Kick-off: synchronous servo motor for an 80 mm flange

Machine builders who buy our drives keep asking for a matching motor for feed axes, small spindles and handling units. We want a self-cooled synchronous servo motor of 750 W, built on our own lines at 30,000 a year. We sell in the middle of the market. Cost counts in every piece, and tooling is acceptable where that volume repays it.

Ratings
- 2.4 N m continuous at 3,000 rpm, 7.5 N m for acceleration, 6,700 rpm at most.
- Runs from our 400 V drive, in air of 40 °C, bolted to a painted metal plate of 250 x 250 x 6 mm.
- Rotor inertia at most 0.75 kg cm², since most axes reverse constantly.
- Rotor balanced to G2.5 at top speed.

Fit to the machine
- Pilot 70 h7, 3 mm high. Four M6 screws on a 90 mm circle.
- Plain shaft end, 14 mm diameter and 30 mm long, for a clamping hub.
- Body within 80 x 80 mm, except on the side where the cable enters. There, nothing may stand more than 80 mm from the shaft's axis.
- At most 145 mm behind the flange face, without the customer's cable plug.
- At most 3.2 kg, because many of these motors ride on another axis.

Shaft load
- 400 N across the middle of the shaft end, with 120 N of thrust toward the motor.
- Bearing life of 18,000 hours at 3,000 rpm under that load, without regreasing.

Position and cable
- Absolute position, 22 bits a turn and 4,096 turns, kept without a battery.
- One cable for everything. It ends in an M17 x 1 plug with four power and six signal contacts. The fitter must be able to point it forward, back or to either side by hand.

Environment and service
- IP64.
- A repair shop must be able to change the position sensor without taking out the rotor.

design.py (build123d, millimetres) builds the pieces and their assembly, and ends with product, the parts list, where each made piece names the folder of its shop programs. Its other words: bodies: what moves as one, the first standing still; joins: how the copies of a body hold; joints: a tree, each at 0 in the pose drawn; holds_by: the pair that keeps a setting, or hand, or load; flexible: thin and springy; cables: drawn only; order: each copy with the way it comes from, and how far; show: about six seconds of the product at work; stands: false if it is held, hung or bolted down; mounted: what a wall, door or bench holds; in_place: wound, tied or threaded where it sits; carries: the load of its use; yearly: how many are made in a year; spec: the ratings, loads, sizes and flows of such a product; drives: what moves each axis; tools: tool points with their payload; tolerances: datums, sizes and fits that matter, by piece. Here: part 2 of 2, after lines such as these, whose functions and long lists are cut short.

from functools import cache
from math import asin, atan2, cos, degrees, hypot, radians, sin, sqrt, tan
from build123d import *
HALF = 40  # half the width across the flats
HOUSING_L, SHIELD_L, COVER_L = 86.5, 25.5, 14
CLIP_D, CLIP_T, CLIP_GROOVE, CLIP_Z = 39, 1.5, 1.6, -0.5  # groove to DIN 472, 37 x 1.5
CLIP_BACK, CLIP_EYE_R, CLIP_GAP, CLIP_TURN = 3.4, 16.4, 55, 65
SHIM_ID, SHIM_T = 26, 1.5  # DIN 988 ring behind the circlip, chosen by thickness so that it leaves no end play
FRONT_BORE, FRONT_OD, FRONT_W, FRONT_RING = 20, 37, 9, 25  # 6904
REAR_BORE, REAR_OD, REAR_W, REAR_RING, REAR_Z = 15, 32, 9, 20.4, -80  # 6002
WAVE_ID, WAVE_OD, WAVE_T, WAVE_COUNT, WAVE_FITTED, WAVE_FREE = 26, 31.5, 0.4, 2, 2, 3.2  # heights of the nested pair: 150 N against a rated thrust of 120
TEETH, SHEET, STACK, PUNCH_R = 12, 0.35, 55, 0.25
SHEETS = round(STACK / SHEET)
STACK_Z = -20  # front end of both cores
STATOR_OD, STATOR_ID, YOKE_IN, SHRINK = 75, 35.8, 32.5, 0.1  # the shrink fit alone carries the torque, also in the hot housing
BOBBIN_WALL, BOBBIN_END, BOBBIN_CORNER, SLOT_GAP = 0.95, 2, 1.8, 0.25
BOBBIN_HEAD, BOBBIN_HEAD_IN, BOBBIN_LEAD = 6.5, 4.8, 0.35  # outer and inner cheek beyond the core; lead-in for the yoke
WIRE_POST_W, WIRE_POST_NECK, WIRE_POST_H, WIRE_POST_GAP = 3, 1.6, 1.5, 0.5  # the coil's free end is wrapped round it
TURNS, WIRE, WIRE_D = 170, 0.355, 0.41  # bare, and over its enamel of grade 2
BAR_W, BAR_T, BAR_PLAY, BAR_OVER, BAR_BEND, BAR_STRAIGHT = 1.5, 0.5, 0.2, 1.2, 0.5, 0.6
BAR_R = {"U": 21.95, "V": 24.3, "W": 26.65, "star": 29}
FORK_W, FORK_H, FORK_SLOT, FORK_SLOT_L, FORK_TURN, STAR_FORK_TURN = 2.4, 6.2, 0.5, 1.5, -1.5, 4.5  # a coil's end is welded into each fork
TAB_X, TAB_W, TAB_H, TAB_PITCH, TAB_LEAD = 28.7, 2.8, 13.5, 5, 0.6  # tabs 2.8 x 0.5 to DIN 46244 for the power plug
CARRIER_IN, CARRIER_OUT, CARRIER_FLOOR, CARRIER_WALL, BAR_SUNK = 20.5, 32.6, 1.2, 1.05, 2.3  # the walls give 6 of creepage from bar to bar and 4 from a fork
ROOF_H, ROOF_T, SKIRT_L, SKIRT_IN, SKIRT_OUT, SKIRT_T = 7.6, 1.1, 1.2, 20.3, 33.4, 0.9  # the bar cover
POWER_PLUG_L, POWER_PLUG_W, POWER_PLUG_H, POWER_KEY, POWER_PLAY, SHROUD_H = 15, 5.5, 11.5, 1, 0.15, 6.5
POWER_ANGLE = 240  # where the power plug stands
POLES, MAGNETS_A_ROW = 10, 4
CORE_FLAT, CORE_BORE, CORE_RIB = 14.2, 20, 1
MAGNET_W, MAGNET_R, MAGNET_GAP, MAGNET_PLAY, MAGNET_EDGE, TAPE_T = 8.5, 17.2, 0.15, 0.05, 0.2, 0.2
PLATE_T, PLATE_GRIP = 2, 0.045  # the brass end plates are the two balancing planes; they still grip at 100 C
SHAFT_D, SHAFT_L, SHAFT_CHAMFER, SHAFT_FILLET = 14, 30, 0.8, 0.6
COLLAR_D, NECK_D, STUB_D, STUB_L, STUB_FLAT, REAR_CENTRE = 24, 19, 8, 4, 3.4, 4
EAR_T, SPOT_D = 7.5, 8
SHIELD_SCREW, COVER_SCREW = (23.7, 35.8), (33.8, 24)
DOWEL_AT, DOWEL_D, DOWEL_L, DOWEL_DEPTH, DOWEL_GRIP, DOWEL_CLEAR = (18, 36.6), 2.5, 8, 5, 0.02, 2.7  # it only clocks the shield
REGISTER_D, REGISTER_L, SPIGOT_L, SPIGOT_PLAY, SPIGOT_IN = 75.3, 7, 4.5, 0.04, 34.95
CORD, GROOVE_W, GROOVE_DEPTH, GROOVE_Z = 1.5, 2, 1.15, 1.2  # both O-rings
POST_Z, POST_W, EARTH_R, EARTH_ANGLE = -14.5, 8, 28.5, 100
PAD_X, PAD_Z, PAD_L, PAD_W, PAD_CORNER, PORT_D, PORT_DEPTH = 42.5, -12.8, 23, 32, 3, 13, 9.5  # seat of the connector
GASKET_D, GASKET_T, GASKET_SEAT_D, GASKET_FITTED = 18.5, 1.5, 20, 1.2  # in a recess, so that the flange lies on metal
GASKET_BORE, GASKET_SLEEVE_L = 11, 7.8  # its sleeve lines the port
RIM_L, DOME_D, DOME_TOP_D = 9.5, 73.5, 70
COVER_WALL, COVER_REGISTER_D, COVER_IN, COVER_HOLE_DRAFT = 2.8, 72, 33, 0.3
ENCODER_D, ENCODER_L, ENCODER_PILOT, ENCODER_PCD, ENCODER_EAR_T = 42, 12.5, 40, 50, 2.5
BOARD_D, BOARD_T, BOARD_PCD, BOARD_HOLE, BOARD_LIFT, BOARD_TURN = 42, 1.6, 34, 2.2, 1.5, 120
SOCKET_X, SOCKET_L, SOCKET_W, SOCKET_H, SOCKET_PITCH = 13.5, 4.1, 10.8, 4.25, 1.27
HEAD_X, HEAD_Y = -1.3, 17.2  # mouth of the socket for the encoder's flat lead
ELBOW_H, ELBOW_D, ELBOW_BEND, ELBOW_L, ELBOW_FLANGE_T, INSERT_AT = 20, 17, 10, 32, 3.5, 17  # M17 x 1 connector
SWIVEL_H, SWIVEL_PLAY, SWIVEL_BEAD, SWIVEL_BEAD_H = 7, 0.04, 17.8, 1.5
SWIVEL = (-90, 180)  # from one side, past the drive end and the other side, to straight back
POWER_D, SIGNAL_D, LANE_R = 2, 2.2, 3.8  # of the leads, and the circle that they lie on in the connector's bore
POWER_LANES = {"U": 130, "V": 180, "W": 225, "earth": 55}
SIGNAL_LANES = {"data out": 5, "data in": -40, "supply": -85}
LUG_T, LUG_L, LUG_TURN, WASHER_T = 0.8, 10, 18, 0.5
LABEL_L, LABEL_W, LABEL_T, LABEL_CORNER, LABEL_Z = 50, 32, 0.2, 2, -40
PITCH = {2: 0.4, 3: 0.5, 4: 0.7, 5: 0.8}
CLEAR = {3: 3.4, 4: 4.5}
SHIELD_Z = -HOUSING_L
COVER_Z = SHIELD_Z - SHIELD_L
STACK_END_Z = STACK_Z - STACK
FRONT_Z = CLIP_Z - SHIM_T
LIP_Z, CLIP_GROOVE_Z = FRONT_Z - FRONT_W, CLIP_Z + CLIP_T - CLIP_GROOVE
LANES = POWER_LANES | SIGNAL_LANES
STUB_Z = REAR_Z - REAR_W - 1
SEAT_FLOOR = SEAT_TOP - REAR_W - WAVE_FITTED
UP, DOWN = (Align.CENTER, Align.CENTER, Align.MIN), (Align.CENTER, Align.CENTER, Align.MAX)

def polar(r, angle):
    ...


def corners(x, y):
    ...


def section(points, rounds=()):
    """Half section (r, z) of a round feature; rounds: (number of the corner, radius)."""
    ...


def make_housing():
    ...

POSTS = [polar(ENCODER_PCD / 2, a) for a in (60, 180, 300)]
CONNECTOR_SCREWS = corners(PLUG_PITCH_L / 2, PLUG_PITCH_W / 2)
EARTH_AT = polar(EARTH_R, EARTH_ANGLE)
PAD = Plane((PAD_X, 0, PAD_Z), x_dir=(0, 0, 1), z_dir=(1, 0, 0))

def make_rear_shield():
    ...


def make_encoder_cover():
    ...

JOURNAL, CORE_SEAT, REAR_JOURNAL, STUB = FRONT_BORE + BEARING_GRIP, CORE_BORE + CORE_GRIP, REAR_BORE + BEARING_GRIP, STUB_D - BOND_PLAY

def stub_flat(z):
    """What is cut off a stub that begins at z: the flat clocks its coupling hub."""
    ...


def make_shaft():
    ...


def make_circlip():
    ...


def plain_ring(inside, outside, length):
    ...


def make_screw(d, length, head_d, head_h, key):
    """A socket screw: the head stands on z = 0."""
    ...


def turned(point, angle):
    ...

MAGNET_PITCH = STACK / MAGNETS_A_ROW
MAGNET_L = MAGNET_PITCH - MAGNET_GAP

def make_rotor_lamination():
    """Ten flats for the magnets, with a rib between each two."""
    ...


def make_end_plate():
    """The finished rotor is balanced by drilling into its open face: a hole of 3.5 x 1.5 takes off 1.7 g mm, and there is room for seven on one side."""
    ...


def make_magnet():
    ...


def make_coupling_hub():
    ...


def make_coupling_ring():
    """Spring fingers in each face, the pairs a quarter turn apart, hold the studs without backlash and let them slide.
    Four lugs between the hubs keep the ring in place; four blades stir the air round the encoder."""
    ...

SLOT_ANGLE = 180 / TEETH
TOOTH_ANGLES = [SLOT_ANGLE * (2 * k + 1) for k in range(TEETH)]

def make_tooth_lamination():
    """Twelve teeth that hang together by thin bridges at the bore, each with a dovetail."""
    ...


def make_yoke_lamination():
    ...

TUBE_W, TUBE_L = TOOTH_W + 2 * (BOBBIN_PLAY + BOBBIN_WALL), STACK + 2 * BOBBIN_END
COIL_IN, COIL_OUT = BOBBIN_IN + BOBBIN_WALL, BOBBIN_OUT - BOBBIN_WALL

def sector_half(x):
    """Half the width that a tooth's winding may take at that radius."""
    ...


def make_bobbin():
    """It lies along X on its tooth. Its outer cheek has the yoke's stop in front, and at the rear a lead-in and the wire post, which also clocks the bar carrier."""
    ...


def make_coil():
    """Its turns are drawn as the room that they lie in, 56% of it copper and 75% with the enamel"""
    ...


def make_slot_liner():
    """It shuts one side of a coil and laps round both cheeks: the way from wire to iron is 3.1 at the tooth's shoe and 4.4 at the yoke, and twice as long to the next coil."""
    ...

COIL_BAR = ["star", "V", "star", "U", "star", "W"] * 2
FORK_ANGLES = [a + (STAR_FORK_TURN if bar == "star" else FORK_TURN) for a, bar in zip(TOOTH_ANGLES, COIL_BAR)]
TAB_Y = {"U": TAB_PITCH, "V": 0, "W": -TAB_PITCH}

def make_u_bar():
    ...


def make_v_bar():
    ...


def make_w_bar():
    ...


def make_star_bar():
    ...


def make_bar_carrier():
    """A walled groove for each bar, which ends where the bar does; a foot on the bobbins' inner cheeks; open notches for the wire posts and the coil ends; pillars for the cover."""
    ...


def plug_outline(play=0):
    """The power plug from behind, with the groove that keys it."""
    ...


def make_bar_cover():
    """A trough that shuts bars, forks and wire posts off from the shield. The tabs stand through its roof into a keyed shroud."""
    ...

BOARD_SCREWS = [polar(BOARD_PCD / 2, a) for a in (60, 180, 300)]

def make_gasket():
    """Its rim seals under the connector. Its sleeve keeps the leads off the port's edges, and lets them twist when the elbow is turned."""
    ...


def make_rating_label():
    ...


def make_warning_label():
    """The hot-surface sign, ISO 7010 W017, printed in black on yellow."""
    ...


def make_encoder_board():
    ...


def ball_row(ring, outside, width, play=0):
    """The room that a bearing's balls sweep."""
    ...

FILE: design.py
@cache
def make_outer_ring(ring, outside, width):
    """The outer ring of a sealed ball bearing, with its balls and seals."""
    r, lip = outside / 2, ring / 2 + 0.01
    face = [(lip, 1.2), (lip + 0.7, 1.2), (lip + 0.7, 0.3), (r - 1.7, 0.3), (r - 1.7, 0), (r - 0.3, 0), (r, 0.3)]
    with BuildPart() as outer:
        revolve(section([*face, *[(x, width - z) for x, z in reversed(face)]]))
        add(ball_row(ring, outside, width))
    return outer.part


@cache
def make_inner_ring(bore, ring, outside, width):
    with BuildPart() as inner:
        add(plain_ring(bore, ring, width))
        chamfer(inner.edges().filter_by(GeomType.CIRCLE).group_by(SortBy.RADIUS)[0], 0.3)
        add(ball_row(ring, outside, width, 0.03), mode=Mode.SUBTRACT)
    return inner.part


@cache
def make_wave_washer():
    rise = (WAVE_FITTED + 0.2 - WAVE_COUNT * WAVE_T) / 2
    rims = [Edge.make_spline([Vector(*polar(d / 2, a), rise * (1 + cos(radians(3 * a)))) for a in range(0, 360, 15)], periodic=True, parameters=list(range(25))) for d in (WAVE_ID, WAVE_OD)]
    with BuildPart() as washer:
        add(Solid.extrude(Face.make_surface_from_curves(*rims), (0, 0, WAVE_T)))
    return washer.part


@cache
def make_o_ring(register):
    """As it lies in its groove, stretched by one per cent."""
    with BuildPart() as ring:
        Torus((register - SPIGOT_PLAY + CORD) / 2 - GROOVE_DEPTH, CORD / 2)
    return ring.part


@cache
def make_dowel():
    with BuildPart() as dowel:
        Cylinder(DOWEL_D / 2, DOWEL_L, align=UP)
        chamfer(dowel.edges().filter_by(GeomType.CIRCLE), 0.2)
    return dowel.part


@cache
def make_encoder_body():
    """Its seat is z = 0. A pilot centres it, three ears hold it, three studs carry the board."""
    with BuildPart() as body:
        with BuildSketch():
            Circle(ENCODER_D / 2)
            with PolarLocations(ENCODER_PCD / 2 - 2.5, 3, 60):
                SlotCenterToCenter(5, POST_W)
        extrude(amount=-ENCODER_EAR_T)
        Cylinder(ENCODER_D / 2, ENCODER_L, align=DOWN)
        revolve(section([(17, 0), (ENCODER_PILOT / 2 - 0.02, 0), (ENCODER_PILOT / 2 - 0.02, 1.2), (ENCODER_PILOT / 2 - 0.3, 1.5), (17, 1.5)]))
        revolve(section([(0, 0), (5.03, 0), (5.03, -6), (14, -6), (14, -9), (5.03, -9), (5.03, -11.05), (0, -11.05)]), mode=Mode.SUBTRACT)
        with Locations(*POSTS):
            Hole(CLEAR[3] / 2)
        with Locations(*[(x, y, -ENCODER_L - BOARD_LIFT) for x, y in BOARD_SCREWS]):
            Cylinder(2, BOARD_LIFT, align=UP)
            Cylinder(1, 5, align=UP, mode=Mode.SUBTRACT)
    return body.part


@cache
def make_encoder_shaft():
    """With its code disc. The stub starts 1 above the encoder's seat; its flat marks the zero."""
    r = STUB / 2
    with BuildPart() as shaft:
        revolve(section([(0, 1 + STUB_L), (r - 0.3, 1 + STUB_L), (r, 0.5 + STUB_L), (r, 1), (5, 1), (5, -7), (13, -7), (13, -8), (5, -8), (5, -11), (0, -11)]))
        add(stub_flat(1), mode=Mode.SUBTRACT)
    return shaft.part


@cache
def make_board_socket():
    """Its mouth is x = 0 and faces +X; the slot in its roof keys the plug and takes its latch."""
    with BuildPart() as socket:
        Box(SOCKET_L, SOCKET_W, SOCKET_H, align=(Align.MAX, Align.CENTER, Align.MIN))
        with Locations((0, 0, 0.6)):
            Box(SOCKET_L - 1, SOCKET_W - 2, 2.6, align=(Align.MAX, Align.CENTER, Align.MIN), mode=Mode.SUBTRACT)
            Box(SOCKET_L - 1, 3, SOCKET_H, align=(Align.MAX, Align.CENTER, Align.MIN), mode=Mode.SUBTRACT)
    return socket.part


@cache
def make_board_plug():
    with BuildPart() as plug:
        with Locations((1 - SOCKET_L, 0, 0.6)):
            Box(5.7, SOCKET_W - 2, 2.6, align=(Align.MIN, Align.CENTER, Align.MIN))
            Box(5.7, 3, SOCKET_H - 0.6, align=(Align.MIN, Align.CENTER, Align.MIN))
    return plug.part


@cache
def make_power_plug():
    """Its face is z = 0. Three sprung receptacles grip the tabs; the leads leave behind, at its +Y end."""
    with BuildPart() as plug:
        extrude(plug_outline(), -POWER_PLUG_H)
        chamfer(plug.faces().sort_by(Axis.Z)[-1].edges(), 0.3)
        with Locations(*[(TAB_X, y, 0) for y in TAB_Y.values()]):
            Box(TAB_W, BAR_T, SHROUD_H, align=DOWN, mode=Mode.SUBTRACT)
    return plug.part


@cache
def make_connector_flange():
    """It stands on z = 0. The elbow turns in its collar, held by a bead."""
    with BuildPart() as flange:
        with BuildSketch():
            RectangleRounded(PAD_L, PAD_W, PAD_CORNER)
        extrude(amount=ELBOW_FLANGE_T)
        Cylinder(ELBOW_D / 2 + 1.2, SWIVEL_H, align=UP)
        with Locations((0, 0, SWIVEL_H)):
            CounterBoreHole(PORT_D / 2, (ELBOW_D + SWIVEL_PLAY) / 2, SWIVEL_H - ELBOW_FLANGE_T)
        with Locations((0, 0, ELBOW_FLANGE_T)):
            Cylinder((SWIVEL_BEAD + SWIVEL_PLAY) / 2, SWIVEL_BEAD_H + SWIVEL_PLAY, align=UP, mode=Mode.SUBTRACT)
        with Locations(*CONNECTOR_SCREWS):
            Hole(CLEAR[3] / 2)
    return flange.part


@cache
def make_connector_elbow():
    """It points along +X, as delivered."""
    neck = ELBOW_H - ELBOW_BEND
    with BuildPart() as shell:
        with Locations((0, 0, ELBOW_FLANGE_T)):
            add(plain_ring(PORT_D, ELBOW_D, neck - ELBOW_FLANGE_T))
            add(plain_ring(PORT_D, SWIVEL_BEAD, SWIVEL_BEAD_H))
        with BuildSketch(Plane.XY.offset(neck)):
            Circle(ELBOW_D / 2)
            Circle(PORT_D / 2, mode=Mode.SUBTRACT)
        revolve(axis=Axis((ELBOW_BEND, 0, neck), (0, 1, 0)), revolution_arc=90)
        # outlet, with a collar and the M17 x 1 thread for the cable's plug
        with BuildSketch(Plane.XZ.shift_origin((0, 0, ELBOW_H))):
            r = ELBOW_D / 2
            groove = [(INSERT_AT, PORT_D / 2), (INSERT_AT, PORT_D / 2 + 0.5), (INSERT_AT + 1.5, PORT_D / 2 + 0.5), (INSERT_AT + 1.5, PORT_D / 2)]
            Polygon((ELBOW_BEND, PORT_D / 2), *groove, (ELBOW_L, PORT_D / 2), (ELBOW_L, r - 1), (ELBOW_L - 4, r - 1), (ELBOW_L - 5, r), (INSERT_AT + 2, r), (INSERT_AT + 2, r + 1), (INSERT_AT - 2, r + 1),
                    (INSERT_AT - 2, r), (ELBOW_BEND, r), align=None)
        revolve(axis=Axis((0, 0, ELBOW_H), (1, 0, 0)))
    return shell.part


@cache
def make_connector_insert():
    """Four power pins and six signal pins, along z. Its bead lies in the elbow's groove."""
    with BuildPart() as insert:
        Cylinder(PORT_D / 2, 7, align=UP)
        Cylinder(PORT_D / 2 + 0.5, 1.5, align=UP)
        with Locations(*[polar(LANE_R, a + 90) for a in POWER_LANES.values()]):
            Cylinder(0.5, 13, align=UP)
        with Locations(*[polar(LANE_R + side, a + 90) for a in SIGNAL_LANES.values() for side in (-0.7, 0.7)]):
            Cylinder(0.3, 13, align=UP)
    return insert.part


@cache
def make_earth_lug():
    """DIN 46234 ring lug, M3; its barrel points along +X."""
    with BuildPart() as lug:
        with BuildSketch():
            Circle(3)
            Rectangle(LUG_L, 3, align=(Align.MIN, Align.CENTER))
            Circle(1.6, mode=Mode.SUBTRACT)
        extrude(amount=LUG_T)
        with BuildSketch(Plane.YZ.offset(LUG_L)):
            with Locations((0, 1.7)):
                Circle(1.6)
                Circle(0.8, mode=Mode.SUBTRACT)
        extrude(amount=-4.5)
    return lug.part


# ---------------------------------------------------------------- assembly
MOTOR = Plane((0, 0, HALF), x_dir=(0, 1, 0), z_dir=(1, 0, 0)).location
STACK_MID_Z = STACK_Z - STACK / 2
CARRIER_Z = STACK_END_Z - BOBBIN_HEAD
BAR_Z, POWER_PLUG_Z = CARRIER_Z - CARRIER_FLOOR, CARRIER_Z - ROOF_H - ROOF_T
ENCODER_Z = SHIELD_Z + POST_Z
BOARD_Z = ENCODER_Z - ENCODER_L - BOARD_LIFT
RING_Z = (STUB_Z + ENCODER_Z + 1) / 2
PORT_Z = SHIELD_Z + PAD_Z
SHEET_Z = [STACK_Z - (k + 1) * SHEET for k in range(SHEETS)]
NORTH_PLACES = [(STACK_Z - (j + 1) * MAGNET_PITCH + MAGNET_GAP / 2, k * 360 / POLES) for j in range(MAGNETS_A_ROW) for k in range(0, POLES, 2)]
SOUTH_PLACES = [(z, a + 360 / POLES) for z, a in NORTH_PLACES]
MAGNET_PLACES = NORTH_PLACES + SOUTH_PLACES


def at(z, angle=0, xy=(0, 0)):
    """A place on the motor, facing the drive end."""
    return MOTOR * Pos(*xy, z) * Rot(0, 0, angle)


def back(z, angle=0, xy=(0, 0)):
    """A place on the motor, facing the rear."""
    return at(z, angle, xy) * Rot(180, 0, 0)


ON_PAD = at(SHIELD_Z) * PAD.location
ON_BOARD = back(BOARD_Z - BOARD_T, BOARD_TURN, polar(SOCKET_X, BOARD_TURN))

if __name__ == "__main__":
    assembly = Compound(children=[
        at(0) * make_housing(),  # Housing-1
        at(SHIELD_Z) * make_rear_shield(),  # Rear shield-1
        at(COVER_Z) * make_encoder_cover(),  # Encoder cover-1
        *[back(SHIELD_Z - EAR_T, xy=p) * make_screw(4, 16, 7, 4, 3) for p in corners(*SHIELD_SCREW)],  # Shield screw
        *[back(COVER_Z - RIM_L, xy=p) * make_screw(4, 16, 7, 4, 3) for p in corners(*COVER_SCREW)],  # Cover screw
        at(SHIELD_Z - DOWEL_L / 2, xy=DOWEL_AT) * make_dowel(),  # Dowel-1
        at(SHIELD_Z + GROOVE_Z + GROOVE_W / 2) * make_o_ring(REGISTER_D),  # Shield O-ring-1
        at(COVER_Z + GROOVE_Z + GROOVE_W / 2) * make_o_ring(COVER_REGISTER_D),  # Cover O-ring-1
        at(LIP_Z) * make_outer_ring(FRONT_RING, FRONT_OD, FRONT_W),  # Front bearing outer ring-1
        at(LIP_Z) * make_inner_ring(FRONT_BORE, FRONT_RING, FRONT_OD, FRONT_W),  # Front bearing inner ring-1
        at(FRONT_Z) * plain_ring(SHIM_ID, FRONT_OD, SHIM_T),  # Shim ring-1
        at(CLIP_Z, CLIP_TURN) * make_circlip(),  # Circlip-1
        at(REAR_Z - REAR_W) * make_outer_ring(REAR_RING, REAR_OD, REAR_W),  # Rear bearing outer ring-1
        at(REAR_Z - REAR_W) * make_inner_ring(REAR_BORE, REAR_RING, REAR_OD, REAR_W),  # Rear bearing inner ring-1
        *[at(SHIELD_Z + SEAT_FLOOR - 0.1 + k * WAVE_T) * make_wave_washer() for k in range(WAVE_COUNT)],  # Wave washer
        *[at(z, SLOT_ANGLE) * make_tooth_lamination() for z in SHEET_Z],  # Tooth lamination
        *[at(z, SLOT_ANGLE) * make_yoke_lamination() for z in SHEET_Z],  # Yoke lamination
        *[at(STACK_MID_Z, a) * make_bobbin() for a in TOOTH_ANGLES],  # Bobbin
        *[at(STACK_MID_Z, a) * make_coil() for a in TOOTH_ANGLES],  # Stator coil
        *[side(STACK_MID_Z, a) * make_slot_liner() for a in TOOTH_ANGLES for side in (at, back)],  # Slot liner
        at(CARRIER_Z, POWER_ANGLE) * make_bar_carrier(),  # Bar carrier-1
        at(BAR_Z, POWER_ANGLE) * make_u_bar(),  # U bar-1
        at(BAR_Z, POWER_ANGLE) * make_v_bar(),  # V bar-1
        at(BAR_Z, POWER_ANGLE) * make_w_bar(),  # W bar-1
        at(BAR_Z, POWER_ANGLE) * make_star_bar(),  # Star bar-1
        at(CARRIER_Z, POWER_ANGLE) * make_bar_cover(),  # Bar cover-1
        at(POWER_PLUG_Z, POWER_ANGLE) * make_power_plug(),  # Power plug-1
        at(0) * make_shaft(),  # Shaft-1
        *[at(z) * make_end_plate() for z in (STACK_Z, STACK_END_Z - PLATE_T)],  # End plate
        *[at(z) * make_rotor_lamination() for z in SHEET_Z],  # Rotor lamination
        *[at(z, a) * make_magnet() for z, a in NORTH_PLACES],  # North magnet
        *[at(z, a) * make_magnet() for z, a in SOUTH_PLACES],  # South magnet
        at(STACK_END_Z - PLATE_T) * plain_ring(2 * MAGNET_R, 2 * (MAGNET_R + TAPE_T), STACK + 2 * PLATE_T),  # Rotor tape-1
        at(STUB_Z - STUB_L) * make_coupling_hub(),  # Coupling hub-1
        at(ENCODER_Z + 1, 90) * make_coupling_hub(),  # Coupling hub-2
        at(RING_Z) * make_coupling_ring(),  # Coupling ring-1
        at(ENCODER_Z) * make_encoder_body(),  # Encoder body-1
        at(ENCODER_Z, 90) * make_encoder_shaft(),  # Encoder shaft-1
        *[back(ENCODER_Z - ENCODER_EAR_T, xy=p) * make_screw(3, 8, 5.5, 3, 2.5) for p in POSTS],  # Encoder screw
        back(BOARD_Z, BOARD_TURN) * make_encoder_board(),  # Encoder board-1
        *[back(BOARD_Z - BOARD_T, xy=p) * make_screw(2, 5, 3.8, 2, 1.5) for p in BOARD_SCREWS],  # Board screw
        ON_BOARD * make_board_socket(),  # Board socket-1
        ON_BOARD * make_board_plug(),  # Board plug-1
        back(ENCODER_Z, LUG_TURN, EARTH_AT) * make_earth_lug(),  # Earth lug-1
        back(ENCODER_Z - LUG_T, xy=EARTH_AT) * plain_ring(3.2, 7, WASHER_T),  # Earth washer-1
        back(ENCODER_Z - LUG_T - WASHER_T, xy=EARTH_AT) * make_screw(3, 6, 5.5, 3, 2.5),  # Earth screw-1
        ON_PAD * Pos(0, 0, -GASKET_FITTED) * make_gasket(),  # Gasket-1
        ON_PAD * make_connector_flange(),  # Connector flange-1
        ON_PAD * make_connector_elbow(),  # Connector elbow-1
        ON_PAD * Pos(INSERT_AT, 0, ELBOW_H) * Rot(0, 90, 0) * Rot(0, 0, 180) * make_connector_insert(),  # Connector insert-1
        *[ON_PAD * Pos(*p, ELBOW_FLANGE_T) * make_screw(3, 8, 5.5, 3, 2.5) for p in CONNECTOR_SCREWS],  # Connector screw
        MOTOR * Plane((HALF, 0, LABEL_Z), x_dir=(0, 0, 1), z_dir=(1, 0, 0)).location * make_rating_label(),  # Rating label-1
        back(COVER_Z - COVER_L, 180) * make_warning_label(),  # Warning label-1
    ])


# ---------------------------------------------------------------- product
FRONT, REAR, OUT = [1, 0, 0], [-1, 0, 0], [0, 1, 0]


def copies(name, count):
    return [f"{name}-{k + 1}" for k in range(count)]


def put(names, way, travel):
    return {"put": [names] if isinstance(names, str) else names, "from": way, "travel": travel}


def stacked(names):
    return [{"put": names[:1]}, *[put(name, REAR, 3) for name in names[1:]]]


def radial(angle):
    return [0, *polar(1, angle)]


def via(point, way, angle=0, body="stator"):
    """A point of a lead and its direction, both given in the motor's frame as turned by that angle."""
    (x, y), (u, v) = turned(point, angle), turned(way, angle)
    return [body, [point[2], x, HALF + y], [way[2], u, v]]


def through_connector(lead):
    """From the port in the shield, through the gasket's sleeve, round the elbow, to the lead's contact."""
    y, ahead = polar(LANE_R, LANES[lead])
    x = PAD_X + ELBOW_H
    return [via((SLEEVE_X, y, PORT_Z + ahead), (1, 0, 0)), via((x - ELBOW_BEND, y, PORT_Z + ahead), (1, 0, 0), body="elbow"),
            via((x - ahead, y, PORT_Z + ELBOW_BEND), (0, 0, 1), body="elbow"), via((x - ahead, y, PORT_Z + INSERT_AT), (0, 0, 1), body="elbow")]


def swing(lead):
    """The start of the quarter turn that takes a lead into the port: the bow is its slack."""
    y, ahead = polar(LANE_R, LANES[lead])
    side = -1 if lead in TAB_Y else 1
    return via((SLEEVE_X - LEAD_BEND, y + side * LEAD_BEND, PORT_Z + ahead), (0, -side, 0))


def phase_lead(bar, out, high, pass_z, colour):
    """From the power plug, outside the encoder's post, to the connector."""
    return {"d": POWER_D, "finish": colour, "through": [via((TAB_X + out, POWER_PLUG_L / 2, POWER_PLUG_Z - high), (0, 1, 0), POWER_ANGLE),
                                                   via((LEAD_R, 0, PORT_Z + pass_z), (0, 1, 0), 300), swing(bar), *through_connector(bar)]}


def signal_pair(lead, y, colour):
    """From the board's plug, round behind the encoder's post, to the connector."""
    z, (across, ahead) = BOARD_Z - BOARD_T - 1.9, polar(LANE_R, LANES[lead])
    return {"d": SIGNAL_D, "finish": colour, "through": [via((SOCKET_X + 2.6, y, z), (1, 0, 0), BOARD_TURN), via((26.1 + 0.9 * y, -10, z), (0, -1, 0), BOARD_TURN),
                                                    via((26 + y, 0, PORT_Z + ahead - 9), (0, -1, 0.8), 52),
                                                    via((27, across + 4.5, PORT_Z + ahead - 2), (0.55, -1, 0.55)), *through_connector(lead)]}


def coil_head(r, angle):
    """A point on the rear head of a coil."""
    return (*polar(r, angle), STACK_END_Z - BOBBIN_END - (sector_half(r) - TUBE_W / 2) * 0.8)


def coil_end(tooth, fork, bar):
    """From its turn round the wire post, up through the carrier's notch, and over the walls into its fork."""
    tooth, fork, beside, top = tooth + POWER_ANGLE, fork + POWER_ANGLE, (WIRE_POST_NECK + WIRE_D) / 2, BAR_Z - FORK_H + FORK_SLOT_L - WIRE_D / 2
    over = [] if bar == "star" else [via((BAR_R["star"], beside - 0.6, top), (-1, -0.5, 0), tooth)]
    return {"d": WIRE_D, "finish": "copper", "through": [via((COIL_OUT - WIRE_D, beside, CARRIER_Z + 0.5), (0, 0, -1), tooth), via((COIL_OUT - WIRE_D, beside, top + 2), (0, 0, -1), tooth),
                                                      *over, via((BAR_R[bar] - BAR_T / 2, 0, top), (-1, 0, 0), fork)]}


def crossover(angle):
    """The wire runs on unbroken from a coil to its neighbour, over the slot between them."""
    r, lean = 27, 8
    ends = [(a, (*polar(1, a + 90), rise)) for a, rise in ((angle + lean, -0.6), (angle + 2 * SLOT_ANGLE - lean, 0.6))]
    return {"d": WIRE_D, "finish": "copper", "through": [via(coil_head(r, a), way) for a, way in ends]}


LEAD_R, LEAD_BEND = 32, 7  # where leads pass between an encoder post and the wall, and their bend into the port
SLEEVE_X = PAD_X - GASKET_FITTED - GASKET_SLEEVE_L + 1
LUG_END = [c + v for c, v in zip(EARTH_AT, polar(LUG_L, LUG_TURN))]
TOOTH_SHEETS, YOKE_SHEETS, ROTOR_SHEETS = (copies(f"{core} lamination", SHEETS) for core in ("Tooth", "Yoke", "Rotor"))
BOBBINS, COILS, LINERS = copies("Bobbin", TEETH), copies("Stator coil", TEETH), copies("Slot liner", 2 * TEETH)
MAGNETS = copies("North magnet", len(NORTH_PLACES)) + copies("South magnet", len(SOUTH_PLACES))
BARS = ["U bar-1", "V bar-1", "W bar-1", "Star bar-1"]
FRONT_BEARING, REAR_BEARING = ([f"{end} bearing {ring} ring-1" for ring in ("outer", "inner")] for end in ("Front", "Rear"))
PAINT = "#3d4044 paint"
ENCODER = "absolute multiturn encoder 22 + 12 bit, own bearings, 3.3 V 0.1 W, -40 to 125 C"
SEALED = "sealed on both sides, ACM seals and polyurea grease to 150 C"
FRONT_BALLS = f"deep-groove ball bearing 6904 C3, 20 x 37 x 9, {SEALED}, high-cleanliness steel, C 7.95 kN"
REAR_BALLS = f"deep-groove ball bearing 6002 C3, 15 x 32 x 9, {SEALED}, C 5.85 kN"
MAGNET = f"NdFeB N45SH loaf magnet {MAGNET_L:g} x {MAGNET_W} x {MAGNET_R - CORE_FLAT:.1f}, nickel plated"
CORE_STEEL = "electrical steel M270-35A"
CONNECTOR = "M17 angled rotatable hybrid connector, 4 power pins 630 V 14 A and 6 signal pins, wired"
PLUG = "keyed 6-way wire-to-board plug and socket, 1.27 pitch, 100 V 1 A, -55 to 125 C"


def made(name, material, finish, **more):
    return {name: {"folder": name.lower().replace(" ", "_"), "material": material, "finish": finish, **more}}


product = {
    "name": "Synchronous servo motor, 80 mm flange, 0.75 kW",
    "yearly": 30000,
    "pieces": {
        **made("Housing", "aluminium A380", PAINT),
        **made("Rear shield", "aluminium A380", PAINT),
        **made("Encoder cover", "aluminium A380", PAINT),
        **made("Shaft", "steel C45", "steel"),
        **made("Tooth lamination", CORE_STEEL, "steel"),
        **made("Yoke lamination", CORE_STEEL, "steel"),
        **made("Rotor lamination", CORE_STEEL, "steel"),
        **made("End plate", "brass C260", "brass"),
        # bobbins and bar carrier lie on the class 155 winding; PPS is V0 without an additive
        **made("Bobbin", "PPS-GF40", "#e6dfc8 plastic"),
        # polyester film faced with aramid paper, class 155
        **made("Slot liner", "PET", "#efe9d6 plastic", set=True),
        **made("Bar carrier", "PPS-GF40", "black plastic"),
        **made("Bar cover", "PBT-GF30 V0", "black plastic"),
        **made("U bar", "copper", "tin"),
        **made("V bar", "copper", "tin"),
        **made("W bar", "copper", "tin"),
        **made("Star bar", "copper", "copper"),
        **made("Coupling hub", "sintered steel", "steel"),
        **made("Coupling ring", "PA6-GF30", "#d9d4c4 plastic"),
        **made("Gasket", "silicone", "black rubber"),
        **made("Rating label", "PET", "#c9ccd0 plastic"),
        **made("Warning label", "PET", "yellow plastic"),
        **made("Encoder board", "FR4", "green"),
        # only the wire is bought; the maker winds it and dips the stator in resin
        "Stator coil": {"bought": f"enamelled copper wire {WIRE} mm, grade 2, class 155, {TURNS} turns, impregnated", "material": "copper", "finish": "copper", "grams": 24},

        "North magnet": {"bought": f"{MAGNET}, north outward", "material": "NdFeB", "finish": "nickel", "grams": 2.4},
        "South magnet": {"bought": f"{MAGNET}, south outward", "material": "NdFeB", "finish": "nickel", "grams": 2.4},
        "Rotor tape": {"bought": "glass-fibre banding tape 0.1 x 5 with epoxy resin, two layers", "material": "glass fibre", "finish": "#cdbb84 plastic", "grams": 2.4},
        "Front bearing outer ring": {"bought": FRONT_BALLS, "material": "steel", "finish": "steel", "grams": 27},
        "Front bearing inner ring": {"bought": FRONT_BALLS, "material": "steel", "finish": "steel", "grams": 11},
        "Rear bearing outer ring": {"bought": REAR_BALLS, "material": "steel", "finish": "steel", "grams": 20},
        "Rear bearing inner ring": {"bought": REAR_BALLS, "material": "steel", "finish": "steel", "grams": 10},
        "Wave washer": {"bought": f"wave spring washer {WAVE_ID} x {WAVE_OD} x {WAVE_T}, free height {WAVE_FREE - WAVE_T:.1f}, 75 N at {WAVE_FITTED - WAVE_T:.1f}",
                        "material": "spring steel", "finish": "blackened steel", "grams": 0.8, "flexible": True},
        "Shim ring": {"bought": f"shim ring DIN 988 {SHIM_ID} x {FRONT_OD} x {SHIM_T}, graded in steps of 0.02", "material": "steel", "finish": "zinc steel", "grams": 6.4},
        "Circlip": {"bought": "internal circlip DIN 472 37 x 1.5", "material": "spring steel", "finish": "blackened steel", "grams": 3.7, "flexible": True},
        "Shield O-ring": {"bought": "ORING 72x1.5", "material": "rubber FKM"},
        "Cover O-ring": {"bought": "ORING 69x1.5", "material": "rubber FKM"},
        "Encoder body": {"bought": ENCODER, "material": "aluminium", "finish": "aluminium", "grams": 55,
                         "threads": [{"male": False, "d": 2, "pitch": PITCH[2], "from": [x, y, -ENCODER_L - BOARD_LIFT], "to": [x, y, 5 - ENCODER_L - BOARD_LIFT]} for x, y in BOARD_SCREWS]},
        "Encoder shaft": {"bought": ENCODER, "material": "stainless steel", "finish": "stainless steel", "grams": 10},
        "Board socket": {"bought": PLUG, "material": "PA6", "finish": "#e8e0c8 plastic", "grams": 0.3},
        "Board plug": {"bought": PLUG, "material": "PA6", "finish": "white plastic", "grams": 0.2},
        "Power plug": {"bought": "keyed 3-way plug with receptacles for 2.8 x 0.5 tabs, 5 pitch, 630 V 10 A, to 150 C", "material": "PA6", "finish": "orange plastic", "grams": 2},
        "Connector flange": {"bought": CONNECTOR, "material": "zinc", "finish": "nickel", "grams": 15},
        "Connector elbow": {"bought": CONNECTOR, "material": "zinc", "finish": "nickel", "grams": 30},
        "Connector insert": {"bought": CONNECTOR, "material": "PA6", "finish": "black plastic", "grams": 5},
        "Earth lug": {"bought": "ring cable lug DIN 46234 3-1", "material": "copper", "finish": "tin", "grams": 0.6},
        "Earth washer": {"bought": "DIN137 M3"},
        "Earth screw": {"bought": "ISO4762 M3x6"},
        # the screws below come with a locking patch on their threads
        "Shield screw": {"bought": "ISO4762 M4x16", "finish": PAINT},
        "Cover screw": {"bought": "ISO4762 M4x16", "finish": "zinc steel"},
        "Encoder screw": {"bought": "ISO4762 M3x8"},
        "Board screw": {"bought": "ISO4762 M2x5"},
        "Connector screw": {"bought": "ISO4762 M3x8"},
        "Dowel": {"bought": "ISO2338 2.5x8"},
    },
    "bodies": {
        "stator": ["Housing-1"],
        "rotor": ["Shaft-1", *ROTOR_SHEETS, *MAGNETS, *copies("End plate", 2), "Rotor tape-1", FRONT_BEARING[1], REAR_BEARING[1], *copies("Coupling hub", 2), "Coupling ring-1", "Encoder shaft-1"],
        "elbow": ["Connector elbow-1", "Connector insert-1"],
    },
    "joins": [
        *[[a, b, "glue"] for core in (TOOTH_SHEETS, YOKE_SHEETS, ROTOR_SHEETS) for a, b in zip(core, core[1:])],
        *[[tooth, yoke, "glue"] for tooth, yoke in zip(TOOTH_SHEETS, YOKE_SHEETS)],
        *[[yoke, "Housing-1", "press"] for yoke in YOKE_SHEETS],
        *[[name, "Shaft-1", "press"] for name in (*ROTOR_SHEETS, *copies("End plate", 2), FRONT_BEARING[1], REAR_BEARING[1])],
        *[[name, ROTOR_SHEETS[int((STACK_Z - z - MAGNET_L / 2) / SHEET)], "magnet"] for name, (z, _) in zip(MAGNETS, MAGNET_PLACES)],
        *[["Rotor tape-1", name, "glue"] for name in (*MAGNETS, *copies("End plate", 2))],
        # the stator's resin, which also fills the play between bobbins, teeth and yoke
        *[[coil, bobbin, "glue"] for coil, bobbin in zip(COILS, BOBBINS)],
        *[[liner, COILS[k // 2], "glue"] for k, liner in enumerate(LINERS)],
        *[["Bar carrier-1", name, "glue"] for name in (*BOBBINS, *BARS, "Bar cover-1")],
        *[["Power plug-1", name, "press"] for name in BARS[:3]],
        # retaining compound that lets go at 150 C
        [FRONT_BEARING[0], "Housing-1", "glue"],
        # retaining compound: a press fit would crack the sintered hubs and mark the encoder's bearings
        ["Coupling hub-1", "Shaft-1", "glue"],
        ["Coupling hub-2", "Encoder shaft-1", "glue"],
        ["Dowel-1", "Housing-1", "press"],
        ["Board socket-1", "Encoder board-1", "solder"],
        ["Rating label-1", "Housing-1", "glue"],
        ["Warning label-1", "Encoder cover-1", "glue"],
    ],
    "joints": [
        {"name": "shaft", "type": "hinge", "on": "stator", "moves": "rotor", "at": [0, 0, HALF], "axis": FRONT},
        # set by hand; its friction and its stops are inside the bought connector
        {"name": "connector", "type": "hinge", "on": "stator", "moves": "elbow", "at": [PORT_Z, PAD_X, HALF], "axis": OUT, "range": list(SWIVEL),
         "holds_by": ["Connector elbow-1", "Connector flange-1"]},
    ],
    # The warm motor gives 2.4 N m at 2.1 A, and 7.5 N m at 7.6 A with the teeth saturated.
    "drives": [{"joint": "shaft", "by": ["Stator coil-1", "North magnet-1"], "rated": 2.4, "peak": 7.5, "speed": 6700 * 6, "brake": False}],
    "tools": [{"on": "Shaft-1", "at": [SHAFT_L, 0, HALF], "payload_kg": 0}],
    # Supply, all through the M17 connector from a drive in its own cabinet, which also has the fuses, the stop circuit and the thermal model:
    #   U, V, W: 400 V inverter, 2.1 A rated and 7.6 A peak; 0.75 mm2 leads with 0.4 of ETFE, for 1000 V, to the power plug on the three phase bars; 4.15 ohm a phase, in star
    #   earth: 0.75 mm2 lead to the lug on the shield's bare post; housing, cover and connector are screwed to the shield on bare metal
    #   24 V, 0.05 A: one twisted pair to pins 5 and 6 of the encoder board's socket; the board's converter gives 3.3 V to its chips and, by the flat lead, to the encoder
    # Each pair has a screen and a 600 V jacket of its own, so that two insulations lie between it and a phase; behind the port, phases and pairs go opposite ways.
    "cables": [
        phase_lead("U", 0, 7.7, 2.3, "brown plastic"), phase_lead("V", 1.4, 9.3, 0, "black plastic"), phase_lead("W", -1.2, 10.2, -2.3, "grey plastic"),
        {"d": POWER_D, "finish": "#8fbf2a plastic", "through": [via((*LUG_END, ENCODER_Z - 1.7), (*polar(1, LUG_TURN), 0)), via((LEAD_R, 0, ENCODER_Z + 0.5), (0, -1, 0.3), 58),
                                                                swing("earth"), *through_connector("earth")]},
        signal_pair("data out", 2.5, "yellow plastic"), signal_pair("data in", 0, "blue plastic"), signal_pair("supply", -2.5, "red plastic"),
        {"d": 0.3, "finish": "#b5651d plastic", "through": [via((HEAD_X, ENCODER_D / 2, BOARD_Z + 4), (0, 1, 0), BOARD_TURN), via((HEAD_X, ENCODER_D / 2 + 3, BOARD_Z + 0.7), (0, 0, -1), BOARD_TURN),
                                                            via((HEAD_X, HEAD_Y, BOARD_Z - BOARD_T - 0.8), (0, -1, 0), BOARD_TURN)]},
        *[coil_end(*end) for end in zip(TOOTH_ANGLES, FORK_ANGLES, COIL_BAR)],
        *[crossover(a) for a in TOOTH_ANGLES[1::2]],
    ],
    "order": [
        {"group": "tooth star", "steps": stacked(TOOTH_SHEETS)},
        {"group": "yoke", "steps": stacked(YOKE_SHEETS)},
        # each liner is laid flat on its side of the coil, and then folded round the cheeks
        *[{"group": f"wound {bobbin}", "steps": [{"put": [bobbin]}, {"put": [coil], "in_place": "wound"}, put(LINERS[2 * k], radial(a + 90 + SLOT_ANGLE), 7), put(LINERS[2 * k + 1], radial(a - 90 - SLOT_ANGLE), 7)]}
          for k, (bobbin, coil, a) in enumerate(zip(BOBBINS, COILS, TOOTH_ANGLES))],
        {"group": "connection ring", "steps": [{"put": ["Bar carrier-1"]}, put(BARS, REAR, 7)]},
        # the star stands on a mandrel, which also centres the yoke while the epoxy in the dovetails cures
        # the coil ends are laid into the forks and welded before the cover goes on; then the stator is tested at 1.8 kV and dipped, with its tabs masked
        # after the dip it is ground outside to js6, from its bore
        {"group": "wound stator", "steps": [{"put": ["@tooth star"]}, *[put(f"@wound {bobbin}", radial(a), 16) for bobbin, a in zip(BOBBINS, TOOTH_ANGLES)],
                                            put("@yoke", REAR, 66), put("@connection ring", REAR, 6), put("Bar cover-1", REAR, 18)]},
        {"group": "rotor core", "steps": stacked(ROTOR_SHEETS)},
        # the baked core's bore is honed to H6; core and end plates are warmed to 170 C; the plates slide on, and the core is pressed home
        # when the tape has cured, the rotor is balanced to G2.5 (2 g mm) by drilling both end plates, before the rear bearing covers one of them
        {"group": "rotor", "steps": [{"put": ["Shaft-1"]}, put("End plate-1", REAR, 78), put("@rotor core", REAR, 76), put("End plate-2", REAR, 22),
                                     *[put(name, radial(a), 6) for name, (_, a) in zip(MAGNETS, MAGNET_PLACES)], {"put": ["Rotor tape-1"], "in_place": "wound"},
                                     put(REAR_BEARING, REAR, 18), put("Coupling hub-1", REAR, 8)]},
        {"group": "shield", "steps": [{"put": ["Rear shield-1"]}, put("Shield O-ring-1", FRONT, 8), *[put(name, FRONT, 14) for name in copies("Wave washer", WAVE_COUNT)]]},
        {"group": "board", "steps": [{"put": ["Encoder board-1"]}, put("Board socket-1", REAR, 5)]},
        {"group": "encoder", "steps": [{"put": ["Encoder body-1", "Encoder shaft-1"]}, put("Coupling hub-2", FRONT, 8), put("@board", REAR, 5), put(copies("Board screw", 3), REAR, 8)]},
        {"group": "cover", "steps": [{"put": ["Encoder cover-1"]}, put("Cover O-ring-1", FRONT, 8)]},
        {"put": ["Housing-1"]},
        # the housing is heated to 200 C for the stator, which a fixture clocks from the dowel's hole; the front bearing's inner ring is backed from outside while the rotor is pressed in
        put("@wound stator", REAR, 76), put(FRONT_BEARING, FRONT, 15), put("Shim ring-1", FRONT, 7), put("Circlip-1", FRONT, 6), put("@rotor", REAR, 125),
        # the stator has no loose leads, so the shield goes straight on over the shroud; the M4 screws take 1.5 N m
        put("Dowel-1", REAR, 8), put("@shield", REAR, 20), put(copies("Shield screw", 4), REAR, 38),
        # the connector comes wired, with the gasket on its leads; both plugs and the lug pass through the port end first
        put("Gasket-1", OUT, 12), put(["Connector flange-1", "Connector elbow-1", "Connector insert-1"], OUT, 8), put(copies("Connector screw", 4), OUT, 12),
        put("Power plug-1", REAR, 24), put("Earth lug-1", REAR, 15), put("Earth washer-1", REAR, 15), put("Earth screw-1", REAR, 20),
        # the flats set both hubs: the rotor is held at its zero by the drive end, the encoder is read and turned to its own, and then slides home with 10 N
        put("Coupling ring-1", REAR, 25), put("@encoder", REAR, 20), put(copies("Encoder screw", 3), REAR, 25), put("Board plug-1", radial(BOARD_TURN), 5),
        put("@cover", REAR, 16), put(copies("Cover screw", 4), REAR, 20), put("Rating label-1", OUT, 3), put("Warning label-1", REAR, 3),
    ],
    "show": [
        {"move": {"shaft": 90}, "seconds": 0.7},
        {"move": {"shaft": 360}, "seconds": 1},
        {"move": {"shaft": -180}, "seconds": 1.3},
        {"move": {"shaft": 1440}, "seconds": 3, "steady": True},
    ],
    # the two fits that carry the torque; each core's sheets are punched with their scatter on the side that is honed or ground off the stack
    "tolerances": {
        "Housing": {"features": [{"at": [STATOR_OD / 2, 0, STACK_MID_Z], "size": "JS7"}]},
        "Yoke lamination": {"features": [{"at": [(STATOR_OD + SHRINK) / 2, 0, SHEET / 2], "size": [0, 0.09]}]},
        "Rotor lamination": {"features": [{"at": [CORE_BORE / 2, 0, SHEET / 2], "size": [-0.06, 0]}]},
    },
    "stands": False,
    "mounted": ["Housing-1"],
    "carries": [{"on": ["Shaft-1"], "newtons": 400}],
    "spec": {
        "size": [156.2, None, 80],
        "grams": 2850,
        "mates": [["Housing-1", "PCD 90"]],
        "volts": 400,  # of the winding; the encoder has 24 V on pins of its own
        "watts": 750,
        "ip": 64,
        "loads": [{"on": "Shaft-1", "newtons": 400, "way": [0, 0, -1], "at": [SHAFT_L / 2, 0, HALF]}, {"on": "Shaft-1", "newtons": 120, "way": REAR, "at": [SHAFT_L, 0, HALF]},
                  {"joint": "shaft", "newton_metres": 7.5}],
    },
}
